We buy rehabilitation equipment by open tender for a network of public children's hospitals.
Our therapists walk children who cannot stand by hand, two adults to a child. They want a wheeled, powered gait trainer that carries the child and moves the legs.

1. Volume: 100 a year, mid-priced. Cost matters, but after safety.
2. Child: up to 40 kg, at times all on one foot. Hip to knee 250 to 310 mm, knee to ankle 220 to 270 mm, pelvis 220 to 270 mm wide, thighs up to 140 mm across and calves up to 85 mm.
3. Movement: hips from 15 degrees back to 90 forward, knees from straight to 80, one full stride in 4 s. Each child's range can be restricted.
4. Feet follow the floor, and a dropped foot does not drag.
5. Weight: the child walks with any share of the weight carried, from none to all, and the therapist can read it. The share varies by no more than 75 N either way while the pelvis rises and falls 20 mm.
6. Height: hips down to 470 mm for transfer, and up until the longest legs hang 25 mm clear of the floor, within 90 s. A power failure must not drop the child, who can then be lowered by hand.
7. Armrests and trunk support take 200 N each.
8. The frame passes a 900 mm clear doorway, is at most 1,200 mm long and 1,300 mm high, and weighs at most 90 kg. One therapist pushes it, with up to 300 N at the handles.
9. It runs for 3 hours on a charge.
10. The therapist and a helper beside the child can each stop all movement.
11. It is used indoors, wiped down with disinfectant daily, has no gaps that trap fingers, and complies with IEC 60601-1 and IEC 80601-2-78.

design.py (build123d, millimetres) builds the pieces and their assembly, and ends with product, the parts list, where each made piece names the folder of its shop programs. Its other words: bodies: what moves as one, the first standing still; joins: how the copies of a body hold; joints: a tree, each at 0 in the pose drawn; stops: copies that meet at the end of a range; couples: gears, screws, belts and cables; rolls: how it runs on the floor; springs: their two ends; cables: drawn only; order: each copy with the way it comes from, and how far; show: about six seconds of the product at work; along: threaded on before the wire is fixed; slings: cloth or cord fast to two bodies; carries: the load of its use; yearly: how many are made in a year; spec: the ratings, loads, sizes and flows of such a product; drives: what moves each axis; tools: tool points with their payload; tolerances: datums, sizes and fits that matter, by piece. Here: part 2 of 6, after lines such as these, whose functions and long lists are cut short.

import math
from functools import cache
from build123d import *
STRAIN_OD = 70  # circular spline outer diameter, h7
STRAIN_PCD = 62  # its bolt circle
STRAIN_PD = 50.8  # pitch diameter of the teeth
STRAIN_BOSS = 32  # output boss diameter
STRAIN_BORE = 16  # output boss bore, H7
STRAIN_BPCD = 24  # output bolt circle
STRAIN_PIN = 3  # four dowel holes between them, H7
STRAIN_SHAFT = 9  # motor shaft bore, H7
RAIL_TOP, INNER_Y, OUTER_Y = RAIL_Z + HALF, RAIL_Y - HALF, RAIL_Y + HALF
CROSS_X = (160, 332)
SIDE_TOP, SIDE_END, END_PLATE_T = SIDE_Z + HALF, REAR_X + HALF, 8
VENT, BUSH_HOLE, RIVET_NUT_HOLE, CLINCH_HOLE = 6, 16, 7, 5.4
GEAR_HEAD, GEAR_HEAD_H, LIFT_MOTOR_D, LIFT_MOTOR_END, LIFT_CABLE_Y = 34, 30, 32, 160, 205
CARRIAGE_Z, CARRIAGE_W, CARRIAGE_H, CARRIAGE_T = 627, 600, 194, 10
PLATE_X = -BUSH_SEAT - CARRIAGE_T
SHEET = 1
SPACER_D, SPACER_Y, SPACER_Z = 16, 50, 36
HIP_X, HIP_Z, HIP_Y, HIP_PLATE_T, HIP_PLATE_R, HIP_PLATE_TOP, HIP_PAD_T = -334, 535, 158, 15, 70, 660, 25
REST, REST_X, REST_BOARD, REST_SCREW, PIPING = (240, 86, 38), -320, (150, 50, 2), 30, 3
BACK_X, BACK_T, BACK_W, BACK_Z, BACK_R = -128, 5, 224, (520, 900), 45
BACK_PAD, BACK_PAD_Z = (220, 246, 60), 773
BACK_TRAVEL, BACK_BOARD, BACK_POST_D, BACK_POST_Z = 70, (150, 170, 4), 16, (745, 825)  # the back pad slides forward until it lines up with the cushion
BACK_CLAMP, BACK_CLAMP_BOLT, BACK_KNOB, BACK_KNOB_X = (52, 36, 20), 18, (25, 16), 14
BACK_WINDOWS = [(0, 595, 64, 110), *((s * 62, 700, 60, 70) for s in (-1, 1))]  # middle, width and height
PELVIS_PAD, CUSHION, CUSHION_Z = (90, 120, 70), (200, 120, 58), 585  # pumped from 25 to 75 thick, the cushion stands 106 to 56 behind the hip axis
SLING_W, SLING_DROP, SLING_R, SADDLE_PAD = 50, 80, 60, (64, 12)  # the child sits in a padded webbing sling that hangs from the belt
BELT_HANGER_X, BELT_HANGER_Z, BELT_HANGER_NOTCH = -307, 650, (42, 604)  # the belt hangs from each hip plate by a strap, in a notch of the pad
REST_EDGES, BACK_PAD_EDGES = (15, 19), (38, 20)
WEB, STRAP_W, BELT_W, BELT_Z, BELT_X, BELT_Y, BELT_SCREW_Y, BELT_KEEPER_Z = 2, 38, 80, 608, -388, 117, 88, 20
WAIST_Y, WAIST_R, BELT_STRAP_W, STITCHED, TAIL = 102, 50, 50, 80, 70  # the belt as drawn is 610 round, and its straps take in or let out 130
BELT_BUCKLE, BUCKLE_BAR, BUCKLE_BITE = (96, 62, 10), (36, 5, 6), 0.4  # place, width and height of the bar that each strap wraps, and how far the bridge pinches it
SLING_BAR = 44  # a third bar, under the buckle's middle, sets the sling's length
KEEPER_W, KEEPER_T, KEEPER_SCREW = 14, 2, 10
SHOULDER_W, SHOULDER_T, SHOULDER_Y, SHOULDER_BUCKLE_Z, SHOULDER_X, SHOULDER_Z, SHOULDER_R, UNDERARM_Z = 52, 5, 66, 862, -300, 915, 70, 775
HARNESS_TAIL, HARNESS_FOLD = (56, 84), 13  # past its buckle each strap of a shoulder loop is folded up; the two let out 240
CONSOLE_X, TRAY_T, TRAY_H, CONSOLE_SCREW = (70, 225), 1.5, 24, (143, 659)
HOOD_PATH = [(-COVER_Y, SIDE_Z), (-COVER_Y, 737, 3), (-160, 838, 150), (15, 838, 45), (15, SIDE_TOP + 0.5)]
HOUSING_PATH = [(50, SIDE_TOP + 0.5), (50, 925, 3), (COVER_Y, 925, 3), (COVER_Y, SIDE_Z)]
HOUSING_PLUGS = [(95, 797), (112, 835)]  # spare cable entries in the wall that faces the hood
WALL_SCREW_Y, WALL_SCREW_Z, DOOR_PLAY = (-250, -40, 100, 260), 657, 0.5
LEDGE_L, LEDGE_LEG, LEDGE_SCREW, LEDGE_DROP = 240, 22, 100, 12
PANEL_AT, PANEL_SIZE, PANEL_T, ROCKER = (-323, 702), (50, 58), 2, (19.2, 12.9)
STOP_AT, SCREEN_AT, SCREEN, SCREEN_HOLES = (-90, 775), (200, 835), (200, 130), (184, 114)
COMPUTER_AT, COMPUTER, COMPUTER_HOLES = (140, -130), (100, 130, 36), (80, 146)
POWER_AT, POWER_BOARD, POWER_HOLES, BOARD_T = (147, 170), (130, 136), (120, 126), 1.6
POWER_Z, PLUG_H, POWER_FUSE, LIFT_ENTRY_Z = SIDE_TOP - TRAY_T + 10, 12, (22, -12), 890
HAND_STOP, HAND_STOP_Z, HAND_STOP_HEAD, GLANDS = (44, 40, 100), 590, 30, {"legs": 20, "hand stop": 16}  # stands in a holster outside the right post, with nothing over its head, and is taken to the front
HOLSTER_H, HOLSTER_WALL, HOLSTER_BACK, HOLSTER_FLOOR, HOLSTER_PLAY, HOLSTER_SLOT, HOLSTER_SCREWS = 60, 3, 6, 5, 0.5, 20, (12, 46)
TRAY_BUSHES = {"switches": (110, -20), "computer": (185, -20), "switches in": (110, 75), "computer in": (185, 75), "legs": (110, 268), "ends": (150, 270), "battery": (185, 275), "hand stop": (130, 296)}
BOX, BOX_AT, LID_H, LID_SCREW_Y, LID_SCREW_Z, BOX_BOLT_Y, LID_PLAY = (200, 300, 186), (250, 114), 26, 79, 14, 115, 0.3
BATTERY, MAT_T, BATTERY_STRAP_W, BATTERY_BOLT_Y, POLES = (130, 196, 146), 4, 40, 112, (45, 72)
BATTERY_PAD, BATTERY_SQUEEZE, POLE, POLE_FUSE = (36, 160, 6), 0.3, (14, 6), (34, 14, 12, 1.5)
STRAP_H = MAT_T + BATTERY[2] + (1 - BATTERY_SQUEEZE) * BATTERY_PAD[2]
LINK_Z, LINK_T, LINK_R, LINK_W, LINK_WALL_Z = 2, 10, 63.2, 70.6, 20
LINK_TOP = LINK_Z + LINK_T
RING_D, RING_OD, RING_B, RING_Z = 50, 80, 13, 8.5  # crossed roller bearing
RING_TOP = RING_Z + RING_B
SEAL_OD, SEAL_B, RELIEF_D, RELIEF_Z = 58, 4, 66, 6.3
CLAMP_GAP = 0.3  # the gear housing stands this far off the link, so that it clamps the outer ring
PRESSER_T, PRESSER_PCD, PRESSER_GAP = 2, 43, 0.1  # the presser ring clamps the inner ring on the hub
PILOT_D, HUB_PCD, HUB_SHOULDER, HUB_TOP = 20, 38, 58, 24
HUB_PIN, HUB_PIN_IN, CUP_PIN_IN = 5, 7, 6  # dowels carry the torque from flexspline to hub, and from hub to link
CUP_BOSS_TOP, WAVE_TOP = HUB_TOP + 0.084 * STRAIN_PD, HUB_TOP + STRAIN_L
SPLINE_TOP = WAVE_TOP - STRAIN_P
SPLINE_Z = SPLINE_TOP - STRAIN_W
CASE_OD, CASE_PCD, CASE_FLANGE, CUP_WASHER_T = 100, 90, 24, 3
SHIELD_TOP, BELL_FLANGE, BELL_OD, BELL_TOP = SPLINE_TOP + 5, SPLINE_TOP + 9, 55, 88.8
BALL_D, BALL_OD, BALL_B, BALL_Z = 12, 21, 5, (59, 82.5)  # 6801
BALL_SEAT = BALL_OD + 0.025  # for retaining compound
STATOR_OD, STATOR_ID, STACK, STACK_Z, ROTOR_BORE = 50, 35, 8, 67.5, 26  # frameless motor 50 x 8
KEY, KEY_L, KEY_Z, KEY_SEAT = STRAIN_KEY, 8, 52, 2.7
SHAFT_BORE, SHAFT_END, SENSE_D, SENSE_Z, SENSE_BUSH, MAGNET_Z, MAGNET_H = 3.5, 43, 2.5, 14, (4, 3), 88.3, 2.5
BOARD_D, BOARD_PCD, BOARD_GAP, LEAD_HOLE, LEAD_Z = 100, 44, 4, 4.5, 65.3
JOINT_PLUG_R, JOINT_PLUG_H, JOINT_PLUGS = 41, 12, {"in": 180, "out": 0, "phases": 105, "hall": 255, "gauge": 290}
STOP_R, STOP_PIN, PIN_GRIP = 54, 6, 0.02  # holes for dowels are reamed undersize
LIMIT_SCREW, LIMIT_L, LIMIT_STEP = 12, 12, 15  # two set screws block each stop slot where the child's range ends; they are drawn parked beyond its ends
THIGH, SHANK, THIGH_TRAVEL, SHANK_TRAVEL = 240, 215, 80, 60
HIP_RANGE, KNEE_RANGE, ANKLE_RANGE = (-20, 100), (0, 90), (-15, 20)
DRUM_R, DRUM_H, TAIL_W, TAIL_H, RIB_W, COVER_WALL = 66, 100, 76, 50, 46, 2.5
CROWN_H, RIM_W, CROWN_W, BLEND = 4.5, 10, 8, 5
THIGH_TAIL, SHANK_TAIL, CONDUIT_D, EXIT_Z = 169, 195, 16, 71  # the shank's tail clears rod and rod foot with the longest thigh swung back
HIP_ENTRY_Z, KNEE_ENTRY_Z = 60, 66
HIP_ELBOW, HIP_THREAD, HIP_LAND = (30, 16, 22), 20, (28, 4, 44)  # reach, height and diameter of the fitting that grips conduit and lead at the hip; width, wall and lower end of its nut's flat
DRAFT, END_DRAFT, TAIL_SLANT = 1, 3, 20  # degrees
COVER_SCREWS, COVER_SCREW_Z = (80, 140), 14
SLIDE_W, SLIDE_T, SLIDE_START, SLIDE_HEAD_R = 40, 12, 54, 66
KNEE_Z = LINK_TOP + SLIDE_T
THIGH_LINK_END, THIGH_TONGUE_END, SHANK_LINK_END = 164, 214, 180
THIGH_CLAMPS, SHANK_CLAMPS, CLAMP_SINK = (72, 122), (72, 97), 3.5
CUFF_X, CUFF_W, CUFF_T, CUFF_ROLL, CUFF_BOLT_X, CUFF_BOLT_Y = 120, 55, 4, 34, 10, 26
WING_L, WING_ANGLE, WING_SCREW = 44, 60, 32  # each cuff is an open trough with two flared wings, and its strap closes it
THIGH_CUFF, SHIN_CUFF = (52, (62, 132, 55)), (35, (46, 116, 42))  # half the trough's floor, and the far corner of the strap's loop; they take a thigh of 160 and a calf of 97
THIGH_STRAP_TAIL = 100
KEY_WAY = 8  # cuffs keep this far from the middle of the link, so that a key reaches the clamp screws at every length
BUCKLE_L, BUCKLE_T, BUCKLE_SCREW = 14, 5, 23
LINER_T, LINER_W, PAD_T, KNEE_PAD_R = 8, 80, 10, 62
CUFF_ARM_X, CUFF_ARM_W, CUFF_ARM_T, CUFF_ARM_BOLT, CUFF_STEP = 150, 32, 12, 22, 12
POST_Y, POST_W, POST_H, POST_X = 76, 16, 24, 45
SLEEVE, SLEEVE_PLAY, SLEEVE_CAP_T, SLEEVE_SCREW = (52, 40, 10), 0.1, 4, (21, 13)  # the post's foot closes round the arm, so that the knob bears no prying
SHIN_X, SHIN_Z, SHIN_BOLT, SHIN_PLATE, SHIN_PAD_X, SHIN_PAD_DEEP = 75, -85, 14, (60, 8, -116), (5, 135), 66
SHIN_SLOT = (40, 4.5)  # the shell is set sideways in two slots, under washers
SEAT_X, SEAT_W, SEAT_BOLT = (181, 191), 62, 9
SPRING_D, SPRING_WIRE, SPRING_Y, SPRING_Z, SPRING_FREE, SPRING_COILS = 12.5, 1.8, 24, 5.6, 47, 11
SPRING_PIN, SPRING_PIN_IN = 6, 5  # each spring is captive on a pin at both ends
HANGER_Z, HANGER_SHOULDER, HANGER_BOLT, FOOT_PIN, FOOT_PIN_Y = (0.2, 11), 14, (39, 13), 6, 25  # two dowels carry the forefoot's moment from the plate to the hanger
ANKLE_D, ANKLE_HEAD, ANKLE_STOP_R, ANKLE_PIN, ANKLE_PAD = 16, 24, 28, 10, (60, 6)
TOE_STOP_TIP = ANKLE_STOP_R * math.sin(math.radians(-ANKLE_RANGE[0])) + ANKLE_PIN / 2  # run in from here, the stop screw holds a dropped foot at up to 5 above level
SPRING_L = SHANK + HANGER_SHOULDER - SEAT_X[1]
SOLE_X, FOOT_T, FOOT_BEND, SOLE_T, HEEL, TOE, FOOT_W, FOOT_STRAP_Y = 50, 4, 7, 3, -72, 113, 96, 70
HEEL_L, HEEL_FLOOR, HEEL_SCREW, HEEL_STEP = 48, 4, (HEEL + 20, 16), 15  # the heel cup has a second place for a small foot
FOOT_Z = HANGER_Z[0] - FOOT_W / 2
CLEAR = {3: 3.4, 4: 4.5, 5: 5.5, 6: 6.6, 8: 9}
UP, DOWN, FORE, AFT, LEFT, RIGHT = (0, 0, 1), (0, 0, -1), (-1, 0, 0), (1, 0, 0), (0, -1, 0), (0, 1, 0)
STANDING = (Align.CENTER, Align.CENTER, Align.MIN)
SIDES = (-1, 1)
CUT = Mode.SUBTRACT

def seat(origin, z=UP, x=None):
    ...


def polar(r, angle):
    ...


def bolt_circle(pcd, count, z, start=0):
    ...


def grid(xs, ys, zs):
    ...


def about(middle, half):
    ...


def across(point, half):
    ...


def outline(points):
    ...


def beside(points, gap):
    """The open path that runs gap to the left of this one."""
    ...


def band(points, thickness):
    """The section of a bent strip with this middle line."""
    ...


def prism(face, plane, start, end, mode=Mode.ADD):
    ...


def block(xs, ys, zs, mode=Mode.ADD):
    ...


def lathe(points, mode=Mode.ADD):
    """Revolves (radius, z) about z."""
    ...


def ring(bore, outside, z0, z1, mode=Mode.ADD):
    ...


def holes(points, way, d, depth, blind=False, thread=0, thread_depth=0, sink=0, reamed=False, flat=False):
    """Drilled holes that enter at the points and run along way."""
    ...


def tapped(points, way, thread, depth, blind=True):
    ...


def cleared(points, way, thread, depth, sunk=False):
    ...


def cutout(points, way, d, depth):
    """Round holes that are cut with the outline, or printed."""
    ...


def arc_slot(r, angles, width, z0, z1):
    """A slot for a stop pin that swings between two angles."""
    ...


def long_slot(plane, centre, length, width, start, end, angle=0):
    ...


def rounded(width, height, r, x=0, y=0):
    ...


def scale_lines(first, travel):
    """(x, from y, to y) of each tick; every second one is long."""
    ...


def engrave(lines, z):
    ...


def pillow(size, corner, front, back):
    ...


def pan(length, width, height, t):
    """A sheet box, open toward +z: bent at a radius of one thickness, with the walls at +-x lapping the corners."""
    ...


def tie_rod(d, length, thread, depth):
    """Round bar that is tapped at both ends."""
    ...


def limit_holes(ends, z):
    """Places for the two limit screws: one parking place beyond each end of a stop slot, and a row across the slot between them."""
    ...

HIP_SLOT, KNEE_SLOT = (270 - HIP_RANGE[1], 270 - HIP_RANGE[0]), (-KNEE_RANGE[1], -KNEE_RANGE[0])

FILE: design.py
def make_forearm_pad():
    with BuildPart() as pad:
        pillow(REST, 40, *REST_EDGES)
        with BuildPart() as piping:
            prism(rounded(REST[0] + PIPING, REST[1] + PIPING, 40 + PIPING / 2), Plane.XY, REST_EDGES[1] + 0.5, REST_EDGES[1] + 0.5 + PIPING)
            fillet(piping.faces().filter_by(Plane.XY).edges(), 0.4 * PIPING)
        with Locations(across((0, 0, 0), REST_SCREW)):
            Cone(5, 4.5, 6, align=STANDING, mode=CUT)  # room for the base's nuts
    return pad.part


def make_back_spacer():
    return tie_rod(SPACER_D, PLATE_X - BACK_X, 8, 18)


BELT_SCREWS = [z for s in SIDES for z in about(s * BELT_KEEPER_Z, KEEPER_SCREW)]


def make_back_plate():
    """x runs across, y up from the carriage's middle; the front face is z = 0."""
    with BuildPart() as plate:
        prism(rounded(BACK_W, BACK_Z[1] - BACK_Z[0], BACK_R, 0, sum(BACK_Z) / 2 - CARRIAGE_Z), Plane.XY, 0, BACK_T)
        cutout(grid(about(0, SPACER_Y), about(0, SPACER_Z), [0]), UP, CLEAR[8], BACK_T)
        tapped(grid(about(0, BELT_SCREW_Y), [BELT_Z - CARRIAGE_Z + z for z in BELT_SCREWS], [0]), UP, 4, BACK_T, blind=False)
        tapped(grid(about(0, BELT_SCREW_Y), about(UNDERARM_Z - CARRIAGE_Z, BUCKLE_SCREW), [0]), UP, 3, BACK_T, blind=False)
        tapped(grid([y for s in SIDES for y in about(s * SHOULDER_Y, BUCKLE_SCREW)], [SHOULDER_BUCKLE_Z - CARRIAGE_Z], [0]), UP, 3, BACK_T, blind=False)
        cutout([(0, z - CARRIAGE_Z, 0) for z in BACK_POST_Z], UP, BACK_POST_D + 1, BACK_T)
        cleared(grid(about(0, BACK_CLAMP_BOLT), [z - CARRIAGE_Z for z in BACK_POST_Z], [0]), UP, 5, BACK_T, sunk=True)
        for y, z, width, height in BACK_WINDOWS:
            prism(rounded(width, height, 12, y, z - CARRIAGE_Z), Plane.XY, 0, BACK_T, CUT)
    return plate.part


def make_back_board():
    """Carries the back pad; x runs across, y up, and the pad lies on z = 0."""
    width, height, t = BACK_BOARD
    with BuildPart() as board:
        prism(rounded(width, height, 25), Plane.XY, 0, t)
        for s in SIDES:
            prism(rounded(36, height - 44, 12, s * 38), Plane.XY, 0, t, CUT)
        cutout([(0, z - BACK_PAD_Z, 0) for z in BACK_POST_Z], UP, CLEAR[6], t)
    return board.part


BACK_POST_L = BACK_T + BACK_CLAMP[2] + BACK_TRAVEL


def make_backrest_post():
    return tie_rod(BACK_POST_D, BACK_POST_L, 6, 15)


def make_backrest_clamp():
    """Guides a post along z; the knob comes in from +y."""
    length, width, t = BACK_CLAMP
    with BuildPart() as clamp:
        prism(rounded(length, width, 4), Plane.XY, 0, t)
        holes([(0, 0, t)], DOWN, BACK_POST_D + 0.2, t)
        tapped(across((0, 0, t), BACK_CLAMP_BOLT), DOWN, 5, t, blind=False)
        tapped([(0, width / 2, BACK_KNOB_X)], LEFT, 6, (width - BACK_POST_D) / 2 + 1, blind=False)
    return clamp.part


def make_back_pad():
    with BuildPart() as pad:
        pillow(BACK_PAD, BACK_R, *BACK_PAD_EDGES)
        with Locations([(0, z - BACK_PAD_Z, 0) for z in BACK_POST_Z]):
            Cone(7, 6.5, 5, align=STANDING, mode=CUT)  # room for the screws in the board
    return pad.part


def make_pelvis_pad():
    with BuildPart() as pad:
        pillow(PELVIS_PAD, 14, 8, 8)
    return pad.part


BAND_X = BACK_X - BACK_T - PELVIS_PAD[2] - CUSHION[2] - WEB / 2
SLING_X, SLING_Z = (BAND_X - WEB, BELT_X - WEB), HIP_Z - SLING_DROP - WEB / 2


def sling_path(rear, front):
    """Under the child, from one height behind to another in front; in x and z from the hip axis."""
    return [(x - HIP_X, z - HIP_Z, *r) for x, z, *r in ((SLING_X[0], rear), (SLING_X[0], SLING_Z, SLING_R), (SLING_X[1], SLING_Z, SLING_R), (SLING_X[1], front))]


def make_seat_sling():
    """Sewn on the seat band; in front it wraps the buckle's third bar, and hangs down as a tail to pull on."""
    (_, width, height), r = BUCKLE_BAR, 1.5 * WEB
    *seat_part, (x, turn) = sling_path(BELT_Z + SLING_W / 2, BELT_Z - SLING_BAR + (width + WEB) / 2)
    with BuildPart() as sling:
        prism(band([*seat_part, (x, turn, r), (x - height - WEB, turn, r), (x - height - WEB, turn - TAIL)], WEB), Plane.XZ, *about(0, SLING_W / 2))
    return sling.part


def make_saddle_pad():
    width, t = SADDLE_PAD
    with BuildPart() as pad:
        prism(band(beside(sling_path(HIP_Z, HIP_Z), -(WEB + t) / 2), t), Plane.XZ, *about(0, width / 2))
    return pad.part


def make_seat_band():
    """Closes the belt behind the child, over the cushion; the origin is its middle."""
    end = WAIST_Y - WEB
    with BuildPart() as strap:
        prism(band([(-40, -end), (0, -end, 4), (0, end, 4), (-40, end)], WEB), Plane.XY, *about(0, SLING_W / 2))
    return strap.part


def make_belt_hanger():
    """From its keeper, which is the origin, in and down to the belt; y runs outward."""
    belt, low = WAIST_Y + 2 * WEB - HIP_Y + HIP_PLATE_T, BELT_Z - BELT_HANGER_Z
    with BuildPart() as strap:
        prism(band([(-WEB / 2, 9), (-WEB / 2, -11, 6), (belt, low - 3, 6), (belt, low - BELT_W / 2)], WEB), Plane.YZ, *about(0, STRAP_W / 2))
        cutout(across((0, 0, 0), KEEPER_SCREW), LEFT, CLEAR[4], WEB)
    return strap.part


BELT_FRONT = BELT_X - BACK_X


def make_pelvis_belt():
    """One half, from behind the back plate to under the buckle; the origin is on the middle line of the plate's rear face, at the belt's mid-height."""
    with BuildPart() as belt:
        prism(band([(WEB / 2, BELT_SCREW_Y - 16), (WEB / 2, BELT_Y, 4), (-16, BELT_Y, 30), (-80, WAIST_Y, 30), (BELT_FRONT, WAIST_Y, WAIST_R), (BELT_FRONT, 12)], WEB), Plane.XY, *about(0, BELT_W / 2))
        cutout(grid([0], [BELT_SCREW_Y], BELT_SCREWS), AFT, CLEAR[4], WEB)
    return belt.part


def make_belt_strap():
    """Sewn on the belt; it wraps the buckle's bar and comes back as a tail to pull on."""
    (bar, width, height), r = BUCKLE_BAR, 1.5 * WEB
    front, side, turn = BELT_FRONT - WEB, WAIST_Y + WEB, bar - (width + WEB) / 2
    back, corner = front - height - WEB, BELT_FRONT + WAIST_R
    with BuildPart() as strap:
        prism(band([(corner + STITCHED, side), (front, side, WAIST_R + WEB), (front, turn, r), (back, turn, r), (back, side + WEB + 0.2, WAIST_R), (corner + 10, side + WEB + 0.2)], WEB), Plane.XY, *about(0, BELT_STRAP_W / 2))
    return strap.part


def shoulder_path():
    """From over the back plate to the chest, in x and z from the plate's upper rear edge."""
    top, front = SHOULDER_Z - BACK_Z[1], SHOULDER_X - BACK_X
    return [(-60, top), (front, top, SHOULDER_R), (front, UNDERARM_Z + STRAP_W / 2 + 2 - BACK_Z[1])]


def folded_tail(buckle):
    """A strap's end behind the back plate, up to the fold past its buckle."""
    fold, out = buckle - HARNESS_TAIL[0], WEB / 2 + HARNESS_FOLD
    return [(out, fold + HARNESS_TAIL[1]), (out, fold, 5), (WEB / 2, fold, 5)]


def make_shoulder_strap():
    """It runs through a cam buckle behind the back plate."""
    (_, top), corner, (front, _) = shoulder_path()
    with BuildPart() as strap:
        prism(band([*folded_tail(SHOULDER_BUCKLE_Z - BACK_Z[1]), (WEB / 2, top, 10), corner, (front, UNDERARM_Z - STRAP_W / 2 - BACK_Z[1])], WEB), Plane.XZ, *about(0, STRAP_W / 2))
    return strap.part


def make_shoulder_pad():
    with BuildPart() as pad:
        prism(band(beside(shoulder_path(), (WEB + SHOULDER_T) / 2), SHOULDER_T), Plane.XZ, *about(0, SHOULDER_W / 2))
    return pad.part


def make_underarm_strap():
    """Brings the shoulder strap back under the armpit, to a second cam buckle."""
    front = SHOULDER_X - BACK_X - WEB
    with BuildPart() as strap:
        prism(band([*folded_tail(BELT_SCREW_Y), (WEB / 2, BELT_Y, 4), (front, BELT_Y, 30), (front, SHOULDER_Y - STRAP_W / 2)], WEB), Plane.XY, *about(0, STRAP_W / 2))
    return strap.part


def make_strap_keeper():
    """Clamps the fixed end of a strap across its width."""
    with BuildPart() as keeper:
        prism(rounded(STRAP_W, KEEPER_W, 3), Plane.XY, 0, KEEPER_T)
        cutout(grid(about(0, KEEPER_SCREW), [0], [0]), UP, CLEAR[4], KEEPER_T)
    return keeper.part


# ---- Console and battery box; the console's pieces have their origin on the floor of the tray, at its front
def on_console(x, y, z=SIDE_TOP):
    return x - CONSOLE_X[0], y, z - SIDE_TOP


CONSOLE_D = CONSOLE_X[1] - CONSOLE_X[0]
POWER_POSTS = grid(about(POWER_AT[0], POWER_HOLES[0] / 2), about(POWER_AT[1], POWER_HOLES[1] / 2), [SIDE_TOP])
COMPUTER_BOLTS = grid(about(COMPUTER_AT[0], COMPUTER_HOLES[0] / 2), about(COMPUTER_AT[1], COMPUTER_HOLES[1] / 2), [SIDE_TOP])
SCREEN_BOLTS = grid([CONSOLE_X[1]], about(SCREEN_AT[0], SCREEN_HOLES[0] / 2), about(SCREEN_AT[1], SCREEN_HOLES[1] / 2))


def make_console_tray():
    t = TRAY_T
    a, b = SHEET + 1 + t / 2, CONSOLE_D - SHEET - t / 2
    with BuildPart() as tray:
        prism(band([(a, -TRAY_H), (a, -t / 2, 1.5 * t), (b, -t / 2, 1.5 * t), (b, -TRAY_H)], t), Plane.XZ, -INNER_Y, INNER_Y)
        cutout([on_console(CONSOLE_X[1] - SHEET, y, WALL_SCREW_Z) for y in WALL_SCREW_Y], FORE, CLINCH_HOLE, t)
        cutout([on_console(*p) for p in COMPUTER_BOLTS], DOWN, CLINCH_HOLE, t)
        cutout([on_console(*p) for p in POWER_POSTS], DOWN, 4.2, t)
        for name, p in TRAY_BUSHES.items():
            cutout([on_console(*p)], DOWN, GLANDS[name] + 0.4 if name in GLANDS else BUSH_HOLE, t)  # M20 and M16 glands, snap bushes
    return tray.part


def lowered(points):
    return [(y, z - SIDE_TOP, *r) for y, z, *r in points]


SPARE_ENTRIES = [(x, HOUSING_PATH[0][0] - SHEET / 2, z) for x, z in HOUSING_PLUGS]


def console_wrap(points, side):
    with BuildPart() as wrap:
        prism(band(lowered(points), SHEET), Plane.YZ, 0, CONSOLE_D)
        cutout([on_console(CONSOLE_SCREW[0], side * (OUTER_Y + 1), CONSOLE_SCREW[1])], (0, side, 0), CLEAR[5], SHEET)
        if side > 0:
            cutout([on_console(*entry) for entry in SPARE_ENTRIES], RIGHT, BUSH_HOLE, SHEET)
    return wrap.part


def make_hood():
    return console_wrap(HOOD_PATH, -1)


def make_computer_housing():
    return console_wrap(HOUSING_PATH, 1)


def console_wall(points, side, play=0):
    """The end wall inside a wrap, with x across the frame and y up; it is notched over the side rail."""
    edge = beside(lowered(points), -SHEET / 2 - play)[::side]
    notch, low = side * (INNER_Y - 1), 2 - TRAY_H
    prism(outline([(edge[0][0], low), *edge[1:-1], (edge[-1][0], 0.5), (notch, 0.5), (notch, low)]), Plane.XY, 0, SHEET)


def on_wall(y, z):
    return y, z - SIDE_TOP, 0


def make_hood_front_wall():
    with BuildPart() as wall:
        console_wall(HOOD_PATH, -1)
        prism(rounded(ROCKER[0] + 8, ROCKER[1] + 8, 2, *on_wall(*PANEL_AT)[:2]), Plane.XY, 0, SHEET, CUT)
    return wall.part


def make_hood_rear_wall():
    with BuildPart() as wall:
        console_wall(HOOD_PATH, -1)
        cutout([on_wall(y, WALL_SCREW_Z) for y in WALL_SCREW_Y[:2]], UP, CLEAR[4], SHEET)
        cutout([on_wall(*STOP_AT)], UP, 22.3, SHEET)  # 22 mm push button
        for k in range(5):
            long_slot(Plane.XY, on_wall(-210, 690 + 10 * k)[:2], 60, 4, 0, SHEET)  # vents
    return wall.part


def make_housing_front_wall():
    with BuildPart() as wall:
        console_wall(HOUSING_PATH, 1)
        cutout([on_wall(LIFT_CABLE_Y, LIFT_ENTRY_Z)], UP, BUSH_HOLE, SHEET)
    return wall.part


ROOF_Z = HOUSING_PATH[1][1] - SHEET / 2
DOOR_SCREWS = [(y, WALL_SCREW_Z) for y in WALL_SCREW_Y[2:]] + [(y, ROOF_Z - LEDGE_DROP) for y in about(SCREEN_AT[0], LEDGE_SCREW)]


def make_door_ledge():
    """An angle under the housing's roof; the origin is the middle of its outer edge."""
    t = SHEET
    with BuildPart() as ledge:
        prism(band([(-LEDGE_LEG, -t / 2), (-t / 2, -t / 2, 1.5 * t), (-t / 2, -LEDGE_LEG)], t), Plane.XZ, *about(0, LEDGE_L / 2))
        cutout(grid([0], about(0, LEDGE_SCREW), [-LEDGE_DROP]), FORE, CLINCH_HOLE, t)
    return ledge.part


def make_housing_door():
    """Carries the screen, and comes off for the fuse and the power board."""
    with BuildPart() as wall:
        console_wall(HOUSING_PATH, 1, DOOR_PLAY)
        cutout([on_wall(*screw) for screw in DOOR_SCREWS], UP, CLEAR[4] + 0.5, SHEET)
        cutout([on_wall(y, z) for _, y, z in SCREEN_BOLTS], UP, CLEAR[4], SHEET)
        prism(rounded(SCREEN[0] - 30, SCREEN[1] - 30, 3, *on_wall(*SCREEN_AT)[:2]), Plane.XY, 0, SHEET, CUT)
        for k in range(5):
            long_slot(Plane.XY, on_wall(SCREEN_AT[0], 690 + 10 * k)[:2], 120, 4, 0, SHEET)  # vents
    return wall.part


def make_switch_panel():
    with BuildPart() as panel:
        prism(rounded(*PANEL_SIZE, 2), Plane.XY, 0, PANEL_T)
        block(about(0, ROCKER[0] / 2), about(0, ROCKER[1] / 2), (0, PANEL_T), CUT)
    return panel.part


def make_holster():
    """The hand stop stands on its floor, z = 0; keys and cord lie in the slot toward -x."""
    deep, wide = (size + 2 * HOLSTER_PLAY for size in HAND_STOP[:2])
    front, back = -deep / 2 - HOLSTER_WALL, deep / 2 + HOLSTER_BACK
    with BuildPart() as holster:
        prism(rounded(back - front, wide + 2 * HOLSTER_WALL, 6, (front + back) / 2), Plane.XY, -HOLSTER_FLOOR, HOLSTER_H)
        prism(rounded(deep, wide, 8), Plane.XY, 0, HOLSTER_H, CUT)
        chamfer(holster.faces().sort_by(Axis.Z)[-1].inner_wires()[0].edges(), 1.5)
        long_slot(Plane.XY, (front, 0), -2 * front, HOLSTER_SLOT, -HOLSTER_FLOOR, HOLSTER_H)
        cleared(grid([deep / 2], [0], HOLSTER_SCREWS), AFT, 5, HOLSTER_BACK, sunk=True)
    return holster.part


def make_power_board():
    with BuildPart() as board:
        prism(rounded(*POWER_BOARD, 3), Plane.XY, 0, BOARD_T)
        cutout(grid(about(0, POWER_HOLES[0] / 2), about(0, POWER_HOLES[1] / 2), [0]), UP, 3.2, BOARD_T)
        cutout(across((0, POWER_FUSE[1], 0), POWER_FUSE[0]), UP, 2.4, BOARD_T)  # pegs of the fuse holders
    return board.part


BOX_BOLTS = grid([x - BOX_AT[0] for x in CROSS_X], about(0, BOX_BOLT_Y), [0])
BOX_GLAND, BOX_JACK = (0, BOX[1] / 2, 110), (45, BOX[1] / 2, 80)


def make_battery_box():
    """Floor and short walls."""
    t, y = SHEET, (BOX[1] - SHEET) / 2
    with BuildPart() as box:
        prism(band([(-y, BOX[2]), (-y, t / 2, 1.5 * t), (y, t / 2, 1.5 * t), (y, BOX[2])], t), Plane.YZ, *about(0, BOX[0] / 2 - t))
        cutout(BOX_BOLTS, UP, CLEAR[5], SHEET)
        cutout(grid([0], about(0, BATTERY_BOLT_Y), [0]), UP, CLINCH_HOLE, SHEET)
        cutout([BOX_GLAND], LEFT, BUSH_HOLE, SHEET)
        cutout([BOX_JACK], LEFT, BUSH_HOLE + 0.4, SHEET)
    return box.part


def make_battery_box_wall():
    y = BOX[1] / 2
    with BuildPart() as wall:
        prism(outline([(-y, BOX[2]), (-y, 0, 2 * SHEET), (y, 0, 2 * SHEET), (y, BOX[2])]), Plane.XY, 0, SHEET)
        cutout(grid(about(0, LID_SCREW_Y), [BOX[2] - LID_SCREW_Z], [0]), UP, CLINCH_HOLE, SHEET)
    return wall.part


def make_battery_lid():
    length = BOX[0] + 2 * (SHEET + LID_PLAY)
    with BuildPart() as lid:
        pan(length, BOX[1] + 2 * SHEET + 1.6, LID_H + 2 * SHEET, SHEET)
        for s in SIDES:
            cutout(grid([s * length / 2], about(0, LID_SCREW_Y), [LID_SCREW_Z + 2 * SHEET]), (-s, 0, 0), CLEAR[4] + 0.5, SHEET)
    return lid.part


def make_battery_mat():
    with BuildPart() as mat:
        prism(rounded(*BATTERY[:2], 6), Plane.XY, 0, MAT_T)
    return mat.part


def make_battery_pad():
    with BuildPart() as pad:
        prism(rounded(*BATTERY_PAD[:2], 3), Plane.XY, 0, BATTERY_PAD[2])
    return pad.part


def make_battery_strap():
    t = SHEET
    y, top, end = BATTERY[1] / 2 + 2, STRAP_H + t / 2, BATTERY_BOLT_Y + 9
    with BuildPart() as strap:
        prism(band([(-end, t / 2), (-y, t / 2, 1.5 * t), (-y, top, 1.5 * t), (y, top, 1.5 * t), (y, t / 2, 1.5 * t), (end, t / 2)], t), Plane.YZ, *about(0, BATTERY_STRAP_W / 2))
        cutout(grid([0], about(0, BATTERY_BOLT_Y), [0]), UP, CLEAR[4], t)
    return strap.part


# ---- Joint drive
CUP_PINS = bolt_circle(STRAIN_BPCD, 4, HUB_TOP, 22.5)


def make_output_hub():
    r, pilot, spigot, top = RING_D / 2 - 0.005, PILOT_D / 2 - 0.015, STRAIN_BORE / 2 - 0.01, RING_TOP - PRESSER_GAP  # h6 seat
    with BuildPart() as hub:
        lathe([(0, -3), (pilot, -3, -0.5), (pilot, 0), (r, 0, -1), (r, RELIEF_Z + 0.2), (HUB_SHOULDER / 2, RELIEF_Z + 0.2, -0.3), (HUB_SHOULDER / 2, RING_Z), (r, RING_Z), (r, top, -0.5),
               (STRAIN_BOSS / 2, top), (STRAIN_BOSS / 2, HUB_TOP), (spigot, HUB_TOP), (spigot, HUB_TOP + 3.5, -0.5), (0, HUB_TOP + 3.5)])
        tapped(bolt_circle(HUB_PCD, 6, 0, 30), UP, 5, 12)
        holes(bolt_circle(HUB_PCD, 2, 0), UP, HUB_PIN - PIN_GRIP, HUB_PIN_IN + 0.5, blind=True, reamed=True)
        tapped(bolt_circle(PRESSER_PCD, 6, top), DOWN, 3, 7)
        tapped(bolt_circle(STRAIN_BPCD, 8, HUB_TOP), DOWN, 3, 10)
        holes(CUP_PINS, DOWN, STRAIN_PIN - PIN_GRIP, CUP_PIN_IN + 0.5, blind=True, reamed=True)
        holes([(0, 0, HUB_TOP + 3.5)], DOWN, SENSE_D + 0.02, HUB_TOP + 3.5 - SENSE_Z, blind=True, reamed=True)
    return hub.part


def make_presser_ring():
    with BuildPart() as presser:
        ring(STRAIN_BOSS + 0.3, HUB_SHOULDER, 0, PRESSER_T)
        cleared(bolt_circle(PRESSER_PCD, 6, PRESSER_T), DOWN, 3, PRESSER_T, sunk=True)
    return presser.part


def make_gear_housing():
    r, bore, pilot, foot, top = CASE_OD / 2, RING_OD / 2, STRAIN_OD / 2 + 0.01, LINK_TOP + CLAMP_GAP, SPLINE_TOP + 3
    with BuildPart() as housing:
        lathe([(bore, foot, -0.5), (r, foot, -0.5), (r, CASE_FLANGE, -0.5), (bore + 1, CASE_FLANGE), (bore + 1, CASE_FLANGE + 4), (pilot + 3, CASE_FLANGE + 7), (pilot + 3, top, -0.5), (pilot, top, -0.5),
               (pilot, SPLINE_Z), (STRAIN_PD / 2 + 1.1, SPLINE_Z), (STRAIN_PD / 2 + 1.1, HUB_TOP + 1.5), (33, HUB_TOP + 1.5), (33, RING_TOP), (bore, RING_TOP)])
        cleared(bolt_circle(CASE_PCD, 8, foot, 22.5), UP, 4, CASE_FLANGE - foot)
        tapped(bolt_circle(STRAIN_PCD, 12, SPLINE_Z), DOWN, 3, 10)
    return housing.part

def make_cup_washer():
    with BuildPart() as washer:
        ring(STRAIN_BORE, STRAIN_BOSS, 0, CUP_WASHER_T)
        cutout(bolt_circle(STRAIN_BPCD, 8, 0), UP, CLEAR[3], CUP_WASHER_T)
    return washer.part


def make_bearing_shield():
    r, spigot, top = STRAIN_OD / 2 - 0.01, STATOR_OD / 2, BALL_Z[0] + BALL_B
    with BuildPart() as shield:
        lathe([(26.5, SPLINE_TOP), (r, SPLINE_TOP, -0.5), (r, SHIELD_TOP, -0.3), (spigot, SHIELD_TOP), (spigot, SHIELD_TOP + 3, -0.5), (14, SHIELD_TOP + 3), (14, top, -0.3), (BALL_SEAT / 2, top, -0.3),
               (BALL_SEAT / 2, BALL_Z[0]), (9, BALL_Z[0]), (9, WAVE_TOP + 0.5), (12, WAVE_TOP + 0.5), (12, SPLINE_TOP + 1), (26.5, SPLINE_TOP + 1)])
        cleared(bolt_circle(STRAIN_PCD, 12, SPLINE_TOP), UP, 3, SHIELD_TOP - SPLINE_TOP)
    return shield.part


def make_motor_bell():
    r, bore, roof = BELL_OD / 2, STATOR_OD / 2 + 0.025, BALL_Z[1]
    lip = roof + BALL_B + 0.5
    with BuildPart() as bell:
        lathe([(bore, SHIELD_TOP, -0.4), (STRAIN_OD / 2, SHIELD_TOP, -0.3), (STRAIN_OD / 2, BELL_FLANGE, -0.3), (r, BELL_FLANGE), (r, BELL_TOP, -0.5), (8.5, BELL_TOP), (8.5, lip), (BALL_SEAT / 2, lip),
               (BALL_SEAT / 2, roof, -0.3), (bore - 1, roof), (bore - 1, STACK_Z + STACK), (bore, STACK_Z + STACK)])
        cleared(bolt_circle(STRAIN_PCD, 12, SHIELD_TOP), UP, 3, BELL_FLANGE - SHIELD_TOP)
        tapped(bolt_circle(BOARD_PCD, 4, BELL_TOP, 45), DOWN, 3, BELL_TOP - roof, blind=False)
        for lead in ("phases", "hall"):
            holes([(*polar(r, JOINT_PLUGS[lead]), LEAD_Z)], (*polar(-1, JOINT_PLUGS[lead]), 0), LEAD_HOLE, r - bore + 0.5)
    return bell.part


def make_rotor_shaft():
    bore, nose, journal, hub = SHAFT_BORE / 2, STRAIN_SHAFT / 2 - 0.005, BALL_D / 2, ROTOR_BORE / 2 - 0.015
    low, high, top, groove = STACK_Z - 2, STACK_Z + STACK + 2, BALL_Z[1] + BALL_B, SPLINE_Z - 1.1  # groove for a DIN 471 circlip 9 x 1
    with BuildPart() as shaft:
        lathe([(bore, SHAFT_END), (nose, SHAFT_END, -0.3), (nose, groove), (4.3, groove), (4.3, SPLINE_Z), (nose, SPLINE_Z), (nose, WAVE_TOP), (journal, WAVE_TOP, -0.3), (journal, BALL_Z[0] + BALL_B), (7.4, BALL_Z[0] + BALL_B),
               (7.4, low), (hub, low, -0.3), (hub, high), (hub + 1.5, high), (hub + 1.5, high + 1.5), (7.4, high + 1.5), (7.4, BALL_Z[1]), (journal, BALL_Z[1]), (journal, top, -0.3), (bore, top)])
        holes([(0, 0, top)], DOWN, *SENSE_BUSH, blind=True, reamed=True)
        long_slot(Plane.ZX, (KEY_Z, 0), KEY_L - KEY, KEY, KEY_SEAT, STRAIN_SHAFT)
    return shaft.part


def make_sensor_rod():
    with BuildPart() as rod:
        Cylinder(SENSE_D / 2, MAGNET_Z + MAGNET_H - SENSE_Z, align=STANDING)
    return rod.part


def make_joint_board():
    with BuildPart() as board:
        Cylinder(BOARD_D / 2, BOARD_T, align=STANDING)
        cutout(bolt_circle(BOARD_PCD, 4, 0, 45), UP, 3.2, BOARD_T)
    return board.part


# ---- Links and covers
def link(end, tongue, clamps, travel, cuff_screws):
    """Carries a drive in its disc and guides the slide between two walls."""
    half, guide = LINK_W / 2, SLIDE_W / 2 + 0.05
    slot = ((clamps[0] + clamps[1] + travel) / 2, 0), clamps[1] + travel - clamps[0]
    with BuildPart() as part:
        with BuildSketch(Plane.XY.offset(LINK_Z)) as plan:
            Circle(LINK_R)
            add(outline([(0, -half), (end, -half, 2), (end, half, 2), (0, half)]))
            if tongue:
                add(outline([(0, -SLIDE_W / 2), (tongue, -SLIDE_W / 2, 12), (tongue, SLIDE_W / 2, 12), (0, SLIDE_W / 2)]))
            fillet([v for v in plan.vertices() if abs(math.hypot(v.X, v.Y) - LINK_R) < 0.01 and abs(abs(v.Y) - half) < 0.01], 6.5)
            if tongue:
                fillet([v for v in plan.vertices() if abs(v.X - end) < 0.01 and abs(abs(v.Y) - SLIDE_W / 2) < 0.01], 6)
        extrude(amount=LINK_T)
        for s in SIDES:
            prism(outline([(68, s * guide, 2), (end, s * guide, 2), (end, s * half, 2), (68, s * half, 2)]), Plane.XY, LINK_TOP, LINK_WALL_Z)
        cutout([(0, 0, LINK_Z)], UP, SEAL_OD, LINK_T)
        cutout([(0, 0, RELIEF_Z)], UP, RELIEF_D, LINK_T)
        cutout([(0, 0, RING_Z)], UP, RING_OD + 0.02, LINK_T)
        long_slot(Plane.XY, *slot, CLEAR[6], LINK_Z, LINK_TOP)
        long_slot(Plane.XY, *slot, 12, LINK_Z, LINK_Z + CLAMP_SINK)
        tapped(bolt_circle(CASE_PCD, 8, LINK_TOP, 22.5), DOWN, 4, LINK_T, blind=False)
        holes([(STOP_R, 0, LINK_TOP)], DOWN, STOP_PIN - PIN_GRIP, LINK_T, reamed=True)
        tapped(grid(cuff_screws, about(0, CUFF_BOLT_Y), [LINK_Z]), UP, 5, 10)
        for s in SIDES:
            tapped(grid(COVER_SCREWS, [s * half], [COVER_SCREW_Z]), (0, -s, 0), 3, 9)
    return part.part


def make_thigh_link():
    return link(THIGH_LINK_END, THIGH_TONGUE_END, THIGH_CLAMPS, THIGH_TRAVEL, about(CUFF_X, CUFF_BOLT_X))


def make_shank_link():
    return link(SHANK_LINK_END, 0, SHANK_CLAMPS, SHANK_TRAVEL, about(CUFF_ARM_X, CUFF_ARM_BOLT))


THIGH_SCALE, SHANK_SCALE = scale_lines(THIGH_TONGUE_END - THIGH, THIGH_TRAVEL), scale_lines(SHANK_LINK_END - SHANK, SHANK_TRAVEL)


def make_thigh_slide():
    """The knee axis is the origin; turned over, it fits the other leg."""
    half = SLIDE_W / 2
    with BuildPart() as slide:
        with BuildSketch() as plan:
            Circle(SLIDE_HEAD_R)
            add(outline([(SLIDE_START - THIGH, -half, 3), (0, -half), (0, half), (SLIDE_START - THIGH, half, 3)]))
            fillet([v for v in plan.vertices() if abs(math.hypot(v.X, v.Y) - SLIDE_HEAD_R) < 0.01 and abs(abs(v.Y) - half) < 0.01], 10)
        extrude(amount=SLIDE_T)
        arc_slot(STOP_R, (KNEE_SLOT[0] - 1, KNEE_SLOT[1] - 0.5), STOP_PIN + 1.6, 0, SLIDE_T)
        tapped(limit_holes(KNEE_SLOT, SLIDE_T), DOWN, LIMIT_SCREW, SLIDE_T, blind=False)
        holes([(0, 0, SLIDE_T)], DOWN, PILOT_D, SLIDE_T, reamed=True)
        cleared(bolt_circle(HUB_PCD, 6, SLIDE_T, 30), DOWN, 5, SLIDE_T)
        holes(bolt_circle(HUB_PCD, 2, SLIDE_T), DOWN, HUB_PIN + 0.02, SLIDE_T, reamed=True)
        for face in (0, SLIDE_T):
            engrave(THIGH_SCALE, face)
        tapped([(x - THIGH, 0, SLIDE_T) for x in THIGH_CLAMPS], DOWN, 6, SLIDE_T, blind=False)
    return slide.part


def make_shank_slide():
    """The ankle axis is the origin."""
    half, end = SLIDE_W / 2, ANKLE_STOP_R + 13
    with BuildPart() as slide:
        prism(outline([(SLIDE_START - SHANK, -half, 3), (end, -half, 16), (end, half, 16), (SLIDE_START - SHANK, half, 3)]), Plane.XY, 0, SLIDE_T)
        tapped([(x - SHANK, 0, SLIDE_T) for x in SHANK_CLAMPS], DOWN, 6, SLIDE_T, blind=False)
        holes([(0, 0, SLIDE_T)], DOWN, ANKLE_D + 2, SLIDE_T, reamed=True)
        engrave(SHANK_SCALE, 0)
        cleared(grid([sum(SEAT_X) / 2 - SHANK], about(0, SEAT_BOLT), [SLIDE_T]), DOWN, 4, SLIDE_T)
        holes([(ANKLE_STOP_R, 0, SLIDE_T)], DOWN, ANKLE_PIN - PIN_GRIP, SLIDE_T, reamed=True)
    return slide.part


def lean(size, z, draft=DRAFT):
    """A size of the cover at this height: its walls have draft."""
    return size - (z - COVER_SCREW_Z) * math.tan(math.radians(draft))


def tail_end(tail, z):
    """Where the tail ends: nearly upright below the step, slanted above it."""
    return lean(tail, min(z, TAIL_H), END_DRAFT) - max(z - TAIL_H, 0) * math.tan(math.radians(TAIL_SLANT))


@cache
def cover_body(tail, inset):
    """Drum and stepped tail, with one rim and one crown round both; set in by inset."""
    rim, rib, foot = DRUM_H - CROWN_H, lean(RIB_W / 2 + 1, DRUM_H), LINK_Z - inset
    wall = lambda size, z, *corner: (lean(size, z), z, *corner)
    drum = beside([wall(DRUM_R, foot), wall(DRUM_R, rim - 1, 7), (DRUM_R - RIM_W, rim), (DRUM_R - RIM_W - CROWN_W, DRUM_H, 8), (0, DRUM_H)], inset)
    half = beside([wall(TAIL_W / 2, foot), wall(TAIL_W / 2, TAIL_H, 12), wall(RIB_W / 2 + 1, TAIL_H + 8, 9), wall(RIB_W / 2 + 1, rim - 1, 3.5), (rib - 4, rim), (rib - 10, DRUM_H, 6), (0, DRUM_H)], inset)[:-1]
    with BuildPart() as body:
        prism(outline(half + [(-y, *rest) for y, *rest in half[::-1]]), Plane.YZ, 0, tail + 5)
        prism(outline([(tail + 6, DRUM_H + 1), *beside([(tail_end(tail, z), z) for z in (DRUM_H + 2, TAIL_H, -5)], -inset), (tail + 6, -5)]), Plane.XZ, -TAIL_W, TAIL_W, CUT)
        lathe([(0, drum[0][1]), *drum])
        crease = body.edges().filter_by(lambda edge: all(40 < end.X < DRUM_R and 8 < abs(end.Y) < TAIL_W / 2 + 1 for end in edge.vertices()))
        fillet(crease.filter_by_position(Axis.Z, LINK_Z + 1, rim - 10 if inset else DRUM_H), BLEND + inset)
    return body.part


def cover(tail, entry, entry_z):
    mouth = beside([(lean(TAIL_W / 2, z), z) for z in (0, KNEE_Z + 3)], COVER_WALL)
    width, wall, low = HIP_LAND
    with BuildPart() as shell:
        add(cover_body(tail, 0))
        with BuildPart(mode=CUT):
            add(cover_body(tail, COVER_WALL))
            if tail == THIGH_TAIL:
                prism(outline([(-DRUM_R, low), (wall - lean(DRUM_R, low), low), (wall - lean(DRUM_R, DRUM_H), DRUM_H), (-DRUM_R, DRUM_H)]), Plane.XZ, *about(0, width / 2), CUT)
        prism(outline(mouth + [(-y, z) for y, z in mouth[::-1]]), Plane.YZ, tail - 6, tail + 2, CUT)  # the slide runs out here
        for s in SIDES:
            cleared(grid(COVER_SCREWS, [s * TAIL_W / 2], [COVER_SCREW_Z]), (0, -s, 0), 3, COVER_WALL + 0.5, sunk=True)
        holes([(-DRUM_R, 0, entry_z)], AFT, entry, 6)
        if tail == THIGH_TAIL:
            along, up = polar(-1, TAIL_SLANT)
            holes([(tail_end(tail, EXIT_Z), 0, EXIT_Z)], (along, 0, up), BUSH_HOLE, COVER_WALL + 0.5)  # the knee's cable leaves here
    return shell.part


def make_thigh_cover():
    return cover(THIGH_TAIL, HIP_THREAD + 0.5, HIP_ENTRY_Z)


def make_shank_cover():
    return cover(SHANK_TAIL, BUSH_HOLE, KNEE_ENTRY_Z)


def make_knee_pad():
    with BuildPart() as pad:
        Cylinder(KNEE_PAD_R, PAD_T, align=STANDING)
        long_slot(Plane.XY, (-KNEE_PAD_R / 2, 0), KNEE_PAD_R, SLIDE_W + 16, 0, PAD_T)  # clears the link and the hub's screws
    return pad.part


# ---- Cuffs; bent pieces lie about x = 0, so that they fit either leg, with y across the limb and z toward it from the middle of the trough's floor
CUFF_Z = LINK_Z - CUFF_T / 2
LAP = (CUFF_T + WEB) / 2


def on_wing(cuff, along, side=1):
    y, z = polar(along, WING_ANGLE)
    return side * (cuff[0] + y), z


def wing_face(cuff, side):
    """The outside of a wing, where a keeper or a buckle sits."""
    y, z = polar(1, WING_ANGLE - 90)
    return seat((0, *on_wing(cuff, WING_SCREW, side)), (0, side * y, z), AFT) * Pos(0, 0, CUFF_T / 2)


def cuff_side(cuff, side):
    """The corners of a cuff's middle line on one side: at the wing's root, past its end, and at the far side of the limb."""
    y, *far = cuff[1]
    return [(side * cuff[0], 0, CUFF_ROLL), (*on_wing(cuff, WING_L + 9, side), 22), (side * y, *far)]


def lining(cuff, side, deep):
    """One side of the middle line, as far as a depth."""
    root, bend, far = cuff_side(cuff, side)
    return [root, bend, (bend[0] + (far[0] - bend[0]) * (deep - bend[1]) / (far[1] - bend[1]), deep)]


def tap_wing(cuff, side, thread, half):
    face = wing_face(cuff, side)
    tapped([tuple((face * Pos(x, 0, 0)).position) for x in about(0, half)], tuple(-Plane(face).z_dir), thread, CUFF_T, blind=False)


def cuff_strap(cuff, tail):
    """From the keeper on one wing, round the limb, to the buckle on the other; there it folds back over the lever, as a tail to pull on."""
    fold, out = on_wing(cuff, WING_SCREW - BUCKLE_L / 2 - 10), LAP + 13
    loop = beside([on_wing(cuff, WING_SCREW - 10, -1), *cuff_side(cuff, -1)[1:], *cuff_side(cuff, 1)[:0:-1], fold], LAP)
    back = beside([fold, *lining(cuff, 1, tail)[1:]], -out)
    with BuildPart() as strap:
        prism(band([*loop[:-1], (*loop[-1], 5), (*back[0], 5), *back[1:]], WEB), Plane.YZ, *about(0, STRAP_W / 2))
        with Locations(wing_face(cuff, -1)):
            with GridLocations(2 * KEEPER_SCREW, 0, 2, 1):
                Cylinder(CLEAR[4] / 2, WEB, align=STANDING, mode=CUT)
    return strap.part


def make_thigh_shell():
    """Half of the thigh's trough; its wing takes either the keeper or the buckle."""
    with BuildPart() as shell:
        prism(band([(KEY_WAY, 0), cuff_side(THIGH_CUFF, 1)[0], on_wing(THIGH_CUFF, WING_L)], CUFF_T), Plane.YZ, *about(0, CUFF_W / 2))
        cleared(across((0, CUFF_BOLT_Y, CUFF_T / 2), CUFF_BOLT_X), DOWN, 5, CUFF_T, sunk=True)
        tap_wing(THIGH_CUFF, 1, 4, KEEPER_SCREW)
        tap_wing(THIGH_CUFF, 1, 3, BUCKLE_SCREW)
    return shell.part


def make_thigh_liner():
    """Pads the rear shell, and runs on under the strap."""
    with BuildPart() as liner:
        prism(band(beside([(-KEY_WAY, 0), *cuff_side(THIGH_CUFF, -1), (22, THIGH_CUFF[1][1])], -(CUFF_T + LINER_T) / 2), LINER_T), Plane.YZ, *about(0, LINER_W / 2))
    return liner.part


def make_front_liner():
    with BuildPart() as liner:
        prism(band(beside([(KEY_WAY, 0), *lining(THIGH_CUFF, 1, 84)], (CUFF_T + LINER_T) / 2), LINER_T), Plane.YZ, *about(0, LINER_W / 2))
    return liner.part


def make_thigh_strap():
    return cuff_strap(THIGH_CUFF, THIGH_STRAP_TAIL)


def make_cuff_arm():
    """Carries the shin cuff in front of the shank, in one of three holes; turned over, it fits the other leg."""
    head, neck, side, t = CUFF_ARM_BOLT + 8, CUFF_ARM_W / 2, LINK_W / 2, CUFF_ARM_T
    half = [(head, -side, 4), (head, side, 4), (neck, side + 4, 4), (neck, POST_Y + CUFF_STEP + SLEEVE[1] / 2, 4)]
    with BuildPart() as arm:
        prism(outline(half + [(-x, y, r) for x, y, r in half[::-1]]), Plane.XY, *about(0, t / 2))
        long_slot(Plane.XY, (-head, 0), 2 * (SHANK_CLAMPS[1] + SHANK_TRAVEL - CUFF_ARM_X + head), 10, -t, t)  # a key reaches the clamp screws through it
        cleared(grid(about(0, CUFF_ARM_BOLT), about(0, CUFF_BOLT_Y), [t / 2]), DOWN, 5, t)
        tapped(grid([0], [POST_Y + k * CUFF_STEP for k in (-1, 0, 1)], [t / 2]), DOWN, 8, t, blind=False)
    return arm.part


SLEEVE_Z = -CUFF_ARM_T - SLEEVE_PLAY
SLEEVE_SCREWS = grid(about(0, SLEEVE_SCREW[0]), about(0, SLEEVE_SCREW[1]), [SLEEVE_Z])


def make_cuff_post():
    """Its foot sits over the cuff arm, whose face is z = 0."""
    length, width, high = SLEEVE
    start, end = about(CUFF_ARM_X, length / 2)
    half = [(POST_X, POST_W / 2, 2), (start, POST_W / 2, 6.2), (start, width / 2, 3), (end, width / 2, 3)]
    with BuildPart() as part:
        prism(rounded(end - POST_X, POST_W, 2, (end + POST_X) / 2), Plane.XY, 0, POST_H)
        prism(outline(half + [(x, -y, r) for x, y, r in half[::-1]]), Plane.XY, 0, high)
        prism(rounded(length, width, 3, CUFF_ARM_X), Plane.XY, SLEEVE_Z, 0)
        block(about(CUFF_ARM_X, (CUFF_ARM_W + 3 * SLEEVE_PLAY) / 2), about(0, width), (SLEEVE_Z, 0), CUT)
        cleared([(CUFF_ARM_X, 0, POST_H)], DOWN, 8, POST_H)
        tapped([(CUFF_ARM_X + x, y, z) for x, y, z in SLEEVE_SCREWS], UP, 4, 10)
        tapped(grid(about(SHIN_X, SHIN_BOLT), [POST_W / 2], [POST_H / 2]), LEFT, 6, POST_W, blind=False)
    return part.part


def make_sleeve_cap():
    with BuildPart() as cap:
        prism(rounded(*SLEEVE[:2], 3), Plane.XY, SLEEVE_Z - SLEEVE_CAP_T, SLEEVE_Z)
        cutout(SLEEVE_SCREWS, DOWN, CLEAR[4], SLEEVE_CAP_T)
    return cap.part


def make_shin_plate():
    """x runs down the shank, y outward."""
    width, t, inner = SHIN_PLATE
    with BuildPart() as plate:
        prism(outline([(-width / 2, inner, 8), (width / 2, inner, 8), (width / 2, LINK_Z + POST_H, 2), (-width / 2, LINK_Z + POST_H, 2)]), Plane.XY, 0, t)
        cutout(across((0, LINK_Z + POST_H / 2, 0), SHIN_BOLT), UP, CLEAR[6], t)
        for x in about(0, SHIN_BOLT):
            long_slot(Plane.XY, (x, SHIN_Z), *SHIN_SLOT, 0, t, 90)
    return plate.part


def make_shin_shell():
    with BuildPart() as shell:
        prism(band([on_wing(SHIN_CUFF, WING_L, -1), *(cuff_side(SHIN_CUFF, s)[0] for s in SIDES), on_wing(SHIN_CUFF, WING_L)], CUFF_T), Plane.YZ, *about(0, CUFF_W / 2))
        tapped(across((0, 0, -CUFF_T / 2), SHIN_BOLT), UP, 4, CUFF_T, blind=False)
        tap_wing(SHIN_CUFF, -1, 4, KEEPER_SCREW)
        tap_wing(SHIN_CUFF, 1, 3, BUCKLE_SCREW)
    return shell.part


def make_shin_pad():
    line = lining(SHIN_CUFF, -1, SHIN_PAD_DEEP)[::-1] + lining(SHIN_CUFF, 1, SHIN_PAD_DEEP)
    with BuildPart() as pad:
        prism(band(beside(line, (CUFF_T + PAD_T) / 2), PAD_T), Plane.YZ, *about(0, (SHIN_PAD_X[1] - SHIN_PAD_X[0]) / 2))
    return pad.part


def make_calf_strap():
    return cuff_strap(SHIN_CUFF, TAIL)


# ---- Ankle and foot; the foot's pieces have their origin on the ankle axis
def make_spring_seat():
    length = SEAT_X[1] - SEAT_X[0]
    with BuildPart() as bar:
        block(about(0, length / 2), about(0, SEAT_W / 2), (0, LINK_TOP))
        tapped(grid([0], about(0, SEAT_BOLT), [LINK_TOP]), DOWN, 4, LINK_TOP, blind=False)
        holes(grid([length / 2], about(0, SPRING_Y), [SPRING_Z]), FORE, SPRING_PIN - PIN_GRIP, length, reamed=True)
    return bar.part


FOOT_PINS = grid([HANGER_BOLT[0]], about(0, FOOT_PIN_Y), [0])


def make_ankle_hanger():
    """Lies about z = 0, with the stop screw toward +y; turned over, it fits the other leg."""
    t, top, low, boss, side = (HANGER_Z[1] - HANGER_Z[0]) / 2, HANGER_SHOULDER, SOLE_X - 3, ANKLE_D / 2 + 6, SEAT_W / 2
    half = [(-boss, boss, boss - 1), (top, boss, 3.5), (top, side, 1), (low, side, 3)]
    with BuildPart() as hanger:
        prism(outline(half + [(x, -y, r) for x, y, r in half[::-1]]), Plane.XY, -t, t)
        arc_slot(ANKLE_STOP_R, (-ANKLE_RANGE[1] + 0.8, -ANKLE_RANGE[0] + 1), ANKLE_PIN + 0.7, -t, t)
        holes([(0, 0, t)], DOWN, ANKLE_D, 2 * t, reamed=True)
        tapped(grid([HANGER_BOLT[0]], about(0, HANGER_BOLT[1]), [t]), DOWN, 6, 2 * t, blind=False)
        holes([(x, y, t) for x, y, _ in FOOT_PINS], DOWN, FOOT_PIN - PIN_GRIP, 2 * t, reamed=True)
        tapped([(ANKLE_STOP_R, side, 0)], LEFT, 6, side - TOE_STOP_TIP + 2, blind=False)
        holes(grid([top], about(0, SPRING_Y), [0]), AFT, SPRING_PIN - PIN_GRIP, SPRING_PIN_IN + 1, blind=True, reamed=True)
    return hanger.part


def make_ankle_axle():
    """Pressed through the hanger up to its head; it turns in the slide's bush."""
    fit_r, run_r, under, end = ANKLE_D / 2 + 0.02, ANKLE_D / 2 - 0.015, HANGER_Z[0], KNEE_Z + 0.1
    with BuildPart() as axle:
        lathe([(0, under - FOOT_T), (ANKLE_HEAD / 2, under - FOOT_T, -0.5), (ANKLE_HEAD / 2, under), (fit_r, under), (fit_r, HANGER_Z[1] - 0.5), (run_r, HANGER_Z[1]), (run_r, end, -0.5), (0, end)])
        tapped([(0, 0, end)], DOWN, 6, 15)
    return axle.part


def make_ankle_pad():
    with BuildPart() as pad:
        Cylinder(ANKLE_PAD[0] / 2, ANKLE_PAD[1], align=STANDING)
    return pad.part


def make_ankle_spring():
    with BuildPart() as spring:
        ring(SPRING_D - 2 * SPRING_WIRE, SPRING_D, 0, SPRING_L)
    return spring.part


FLANGE_TOP = SOLE_X - 26
FOOT_STRAP_X = SOLE_X - 16


def sole_plan(side):
    """The plan of the foot, with x forward for the right foot and backward for the left, and y outward."""
    outer, inner = about(FOOT_Z, (FOOT_T - FOOT_W) / 2 + FOOT_BEND)
    return outline([(side * HEEL, inner, 20), (side * TOE, inner, 14), (side * TOE, outer, 14), (side * HEEL, outer, 20)])


def footplate(side):
    t, (inner, outer) = FOOT_T, about(FOOT_Z, FOOT_W / 2 - FOOT_T / 2)
    floor = SOLE_X + t / 2
    strap = sorted(side * y for y in about(FOOT_STRAP_Y, CUFF_W / 2))
    with BuildPart() as plate:
        prism(sole_plan(side), Plane.YZ, SOLE_X, SOLE_X + t)
        prism(band([(outer, FLANGE_TOP), (outer, floor, FOOT_BEND), (FOOT_Z, floor)], t), Plane.ZX, *sorted((-side * (SEAT_W / 2 + 5), side * (FOOT_STRAP_Y + CUFF_W / 2))))
        prism(band([(inner, FLANGE_TOP), (inner, floor, FOOT_BEND), (FOOT_Z, floor)], t), Plane.ZX, *strap)
        cleared(grid([HANGER_BOLT[0]], about(0, HANGER_BOLT[1]), [HANGER_Z[0]]), DOWN, 6, t)
        holes([(x, y, HANGER_Z[0]) for x, y, _ in FOOT_PINS], DOWN, FOOT_PIN + 0.02, t, reamed=True)
        tapped(grid([FOOT_STRAP_X], about(side * FOOT_STRAP_Y, KEEPER_SCREW), [HANGER_Z[0]]), DOWN, 4, t, blind=False)
        tapped(grid([FOOT_STRAP_X], about(side * FOOT_STRAP_Y, BUCKLE_SCREW), [HANGER_Z[0] - FOOT_W]), UP, 3, t, blind=False)
        tapped(grid([SOLE_X + t], [side * (HEEL_SCREW[0] + k * HEEL_STEP) for k in range(2)], about(FOOT_Z, HEEL_SCREW[1])), FORE, 4, t, blind=False)
    return plate.part


def make_left_footplate():
    return footplate(-1)


def make_right_footplate():
    return footplate(1)


def make_sole():
    with BuildPart() as sole:
        prism(Pos(0, -FOOT_Z) * sole_plan(1), Plane.XY, 0, SOLE_T)
    return sole.part


def make_heel_cup():
    """Stands on z = 0, open toward +x."""
    half, wall, back = (FOOT_W - FOOT_T) / 2 - FOOT_BEND - 1, 3, HEEL + 2
    mouth = HEEL + HEEL_L
    rim = [(mouth, half), (back, half, 32), (back, -half, 32), (mouth, -half)]
    with BuildPart() as cup:
        prism(outline(rim), Plane.XY, 0, 34)
        prism(outline(beside(rim, wall)), Plane.XY, HEEL_FLOOR, 34, CUT)
        prism(outline([(mouth + 1, 6), (mouth + 1, 35), (back + 8, 35), (back + 22, 30, 20)]), Plane.XZ, -FOOT_W, FOOT_W, CUT)
        cleared(grid([HEEL_SCREW[0]], about(0, HEEL_SCREW[1]), [HEEL_FLOOR]), DOWN, 4, HEEL_FLOOR, sunk=True)
    return cup.part


def make_foot_strap():
    """Arches over the instep, from the outer flange to the buckle on the inner one."""
    outer, inner, top = HANGER_Z[0] + WEB / 2, HANGER_Z[0] - FOOT_W - WEB / 2, SOLE_X - 70
    fold = FOOT_STRAP_X + BUCKLE_L / 2 + 10
    with BuildPart() as strap:
        prism(band([(outer, SOLE_X - 7), (outer, top, 43), (inner, top, 43), (inner, fold, 5), (inner - 13, fold, 5), (inner - 13, fold - TAIL)], WEB), Plane.ZX, *about(0, STRAP_W / 2))
        cutout(grid([FOOT_STRAP_X], about(0, KEEPER_SCREW), [HANGER_Z[0]]), UP, CLEAR[4], WEB)
    return strap.part


# ---- Bought: fasteners
def shank(d, length):
    lead = min(0.12 * d, 0.6)
    return [(0, -length), (d / 2, -length, -lead)]


def socket(key, top, depth):
    with BuildSketch(Plane.XY.offset(top)) as hexagon:
        RegularPolygon(key / 2, 6, major_radius=False)
    extrude(hexagon.sketch, amount=-depth, mode=CUT)
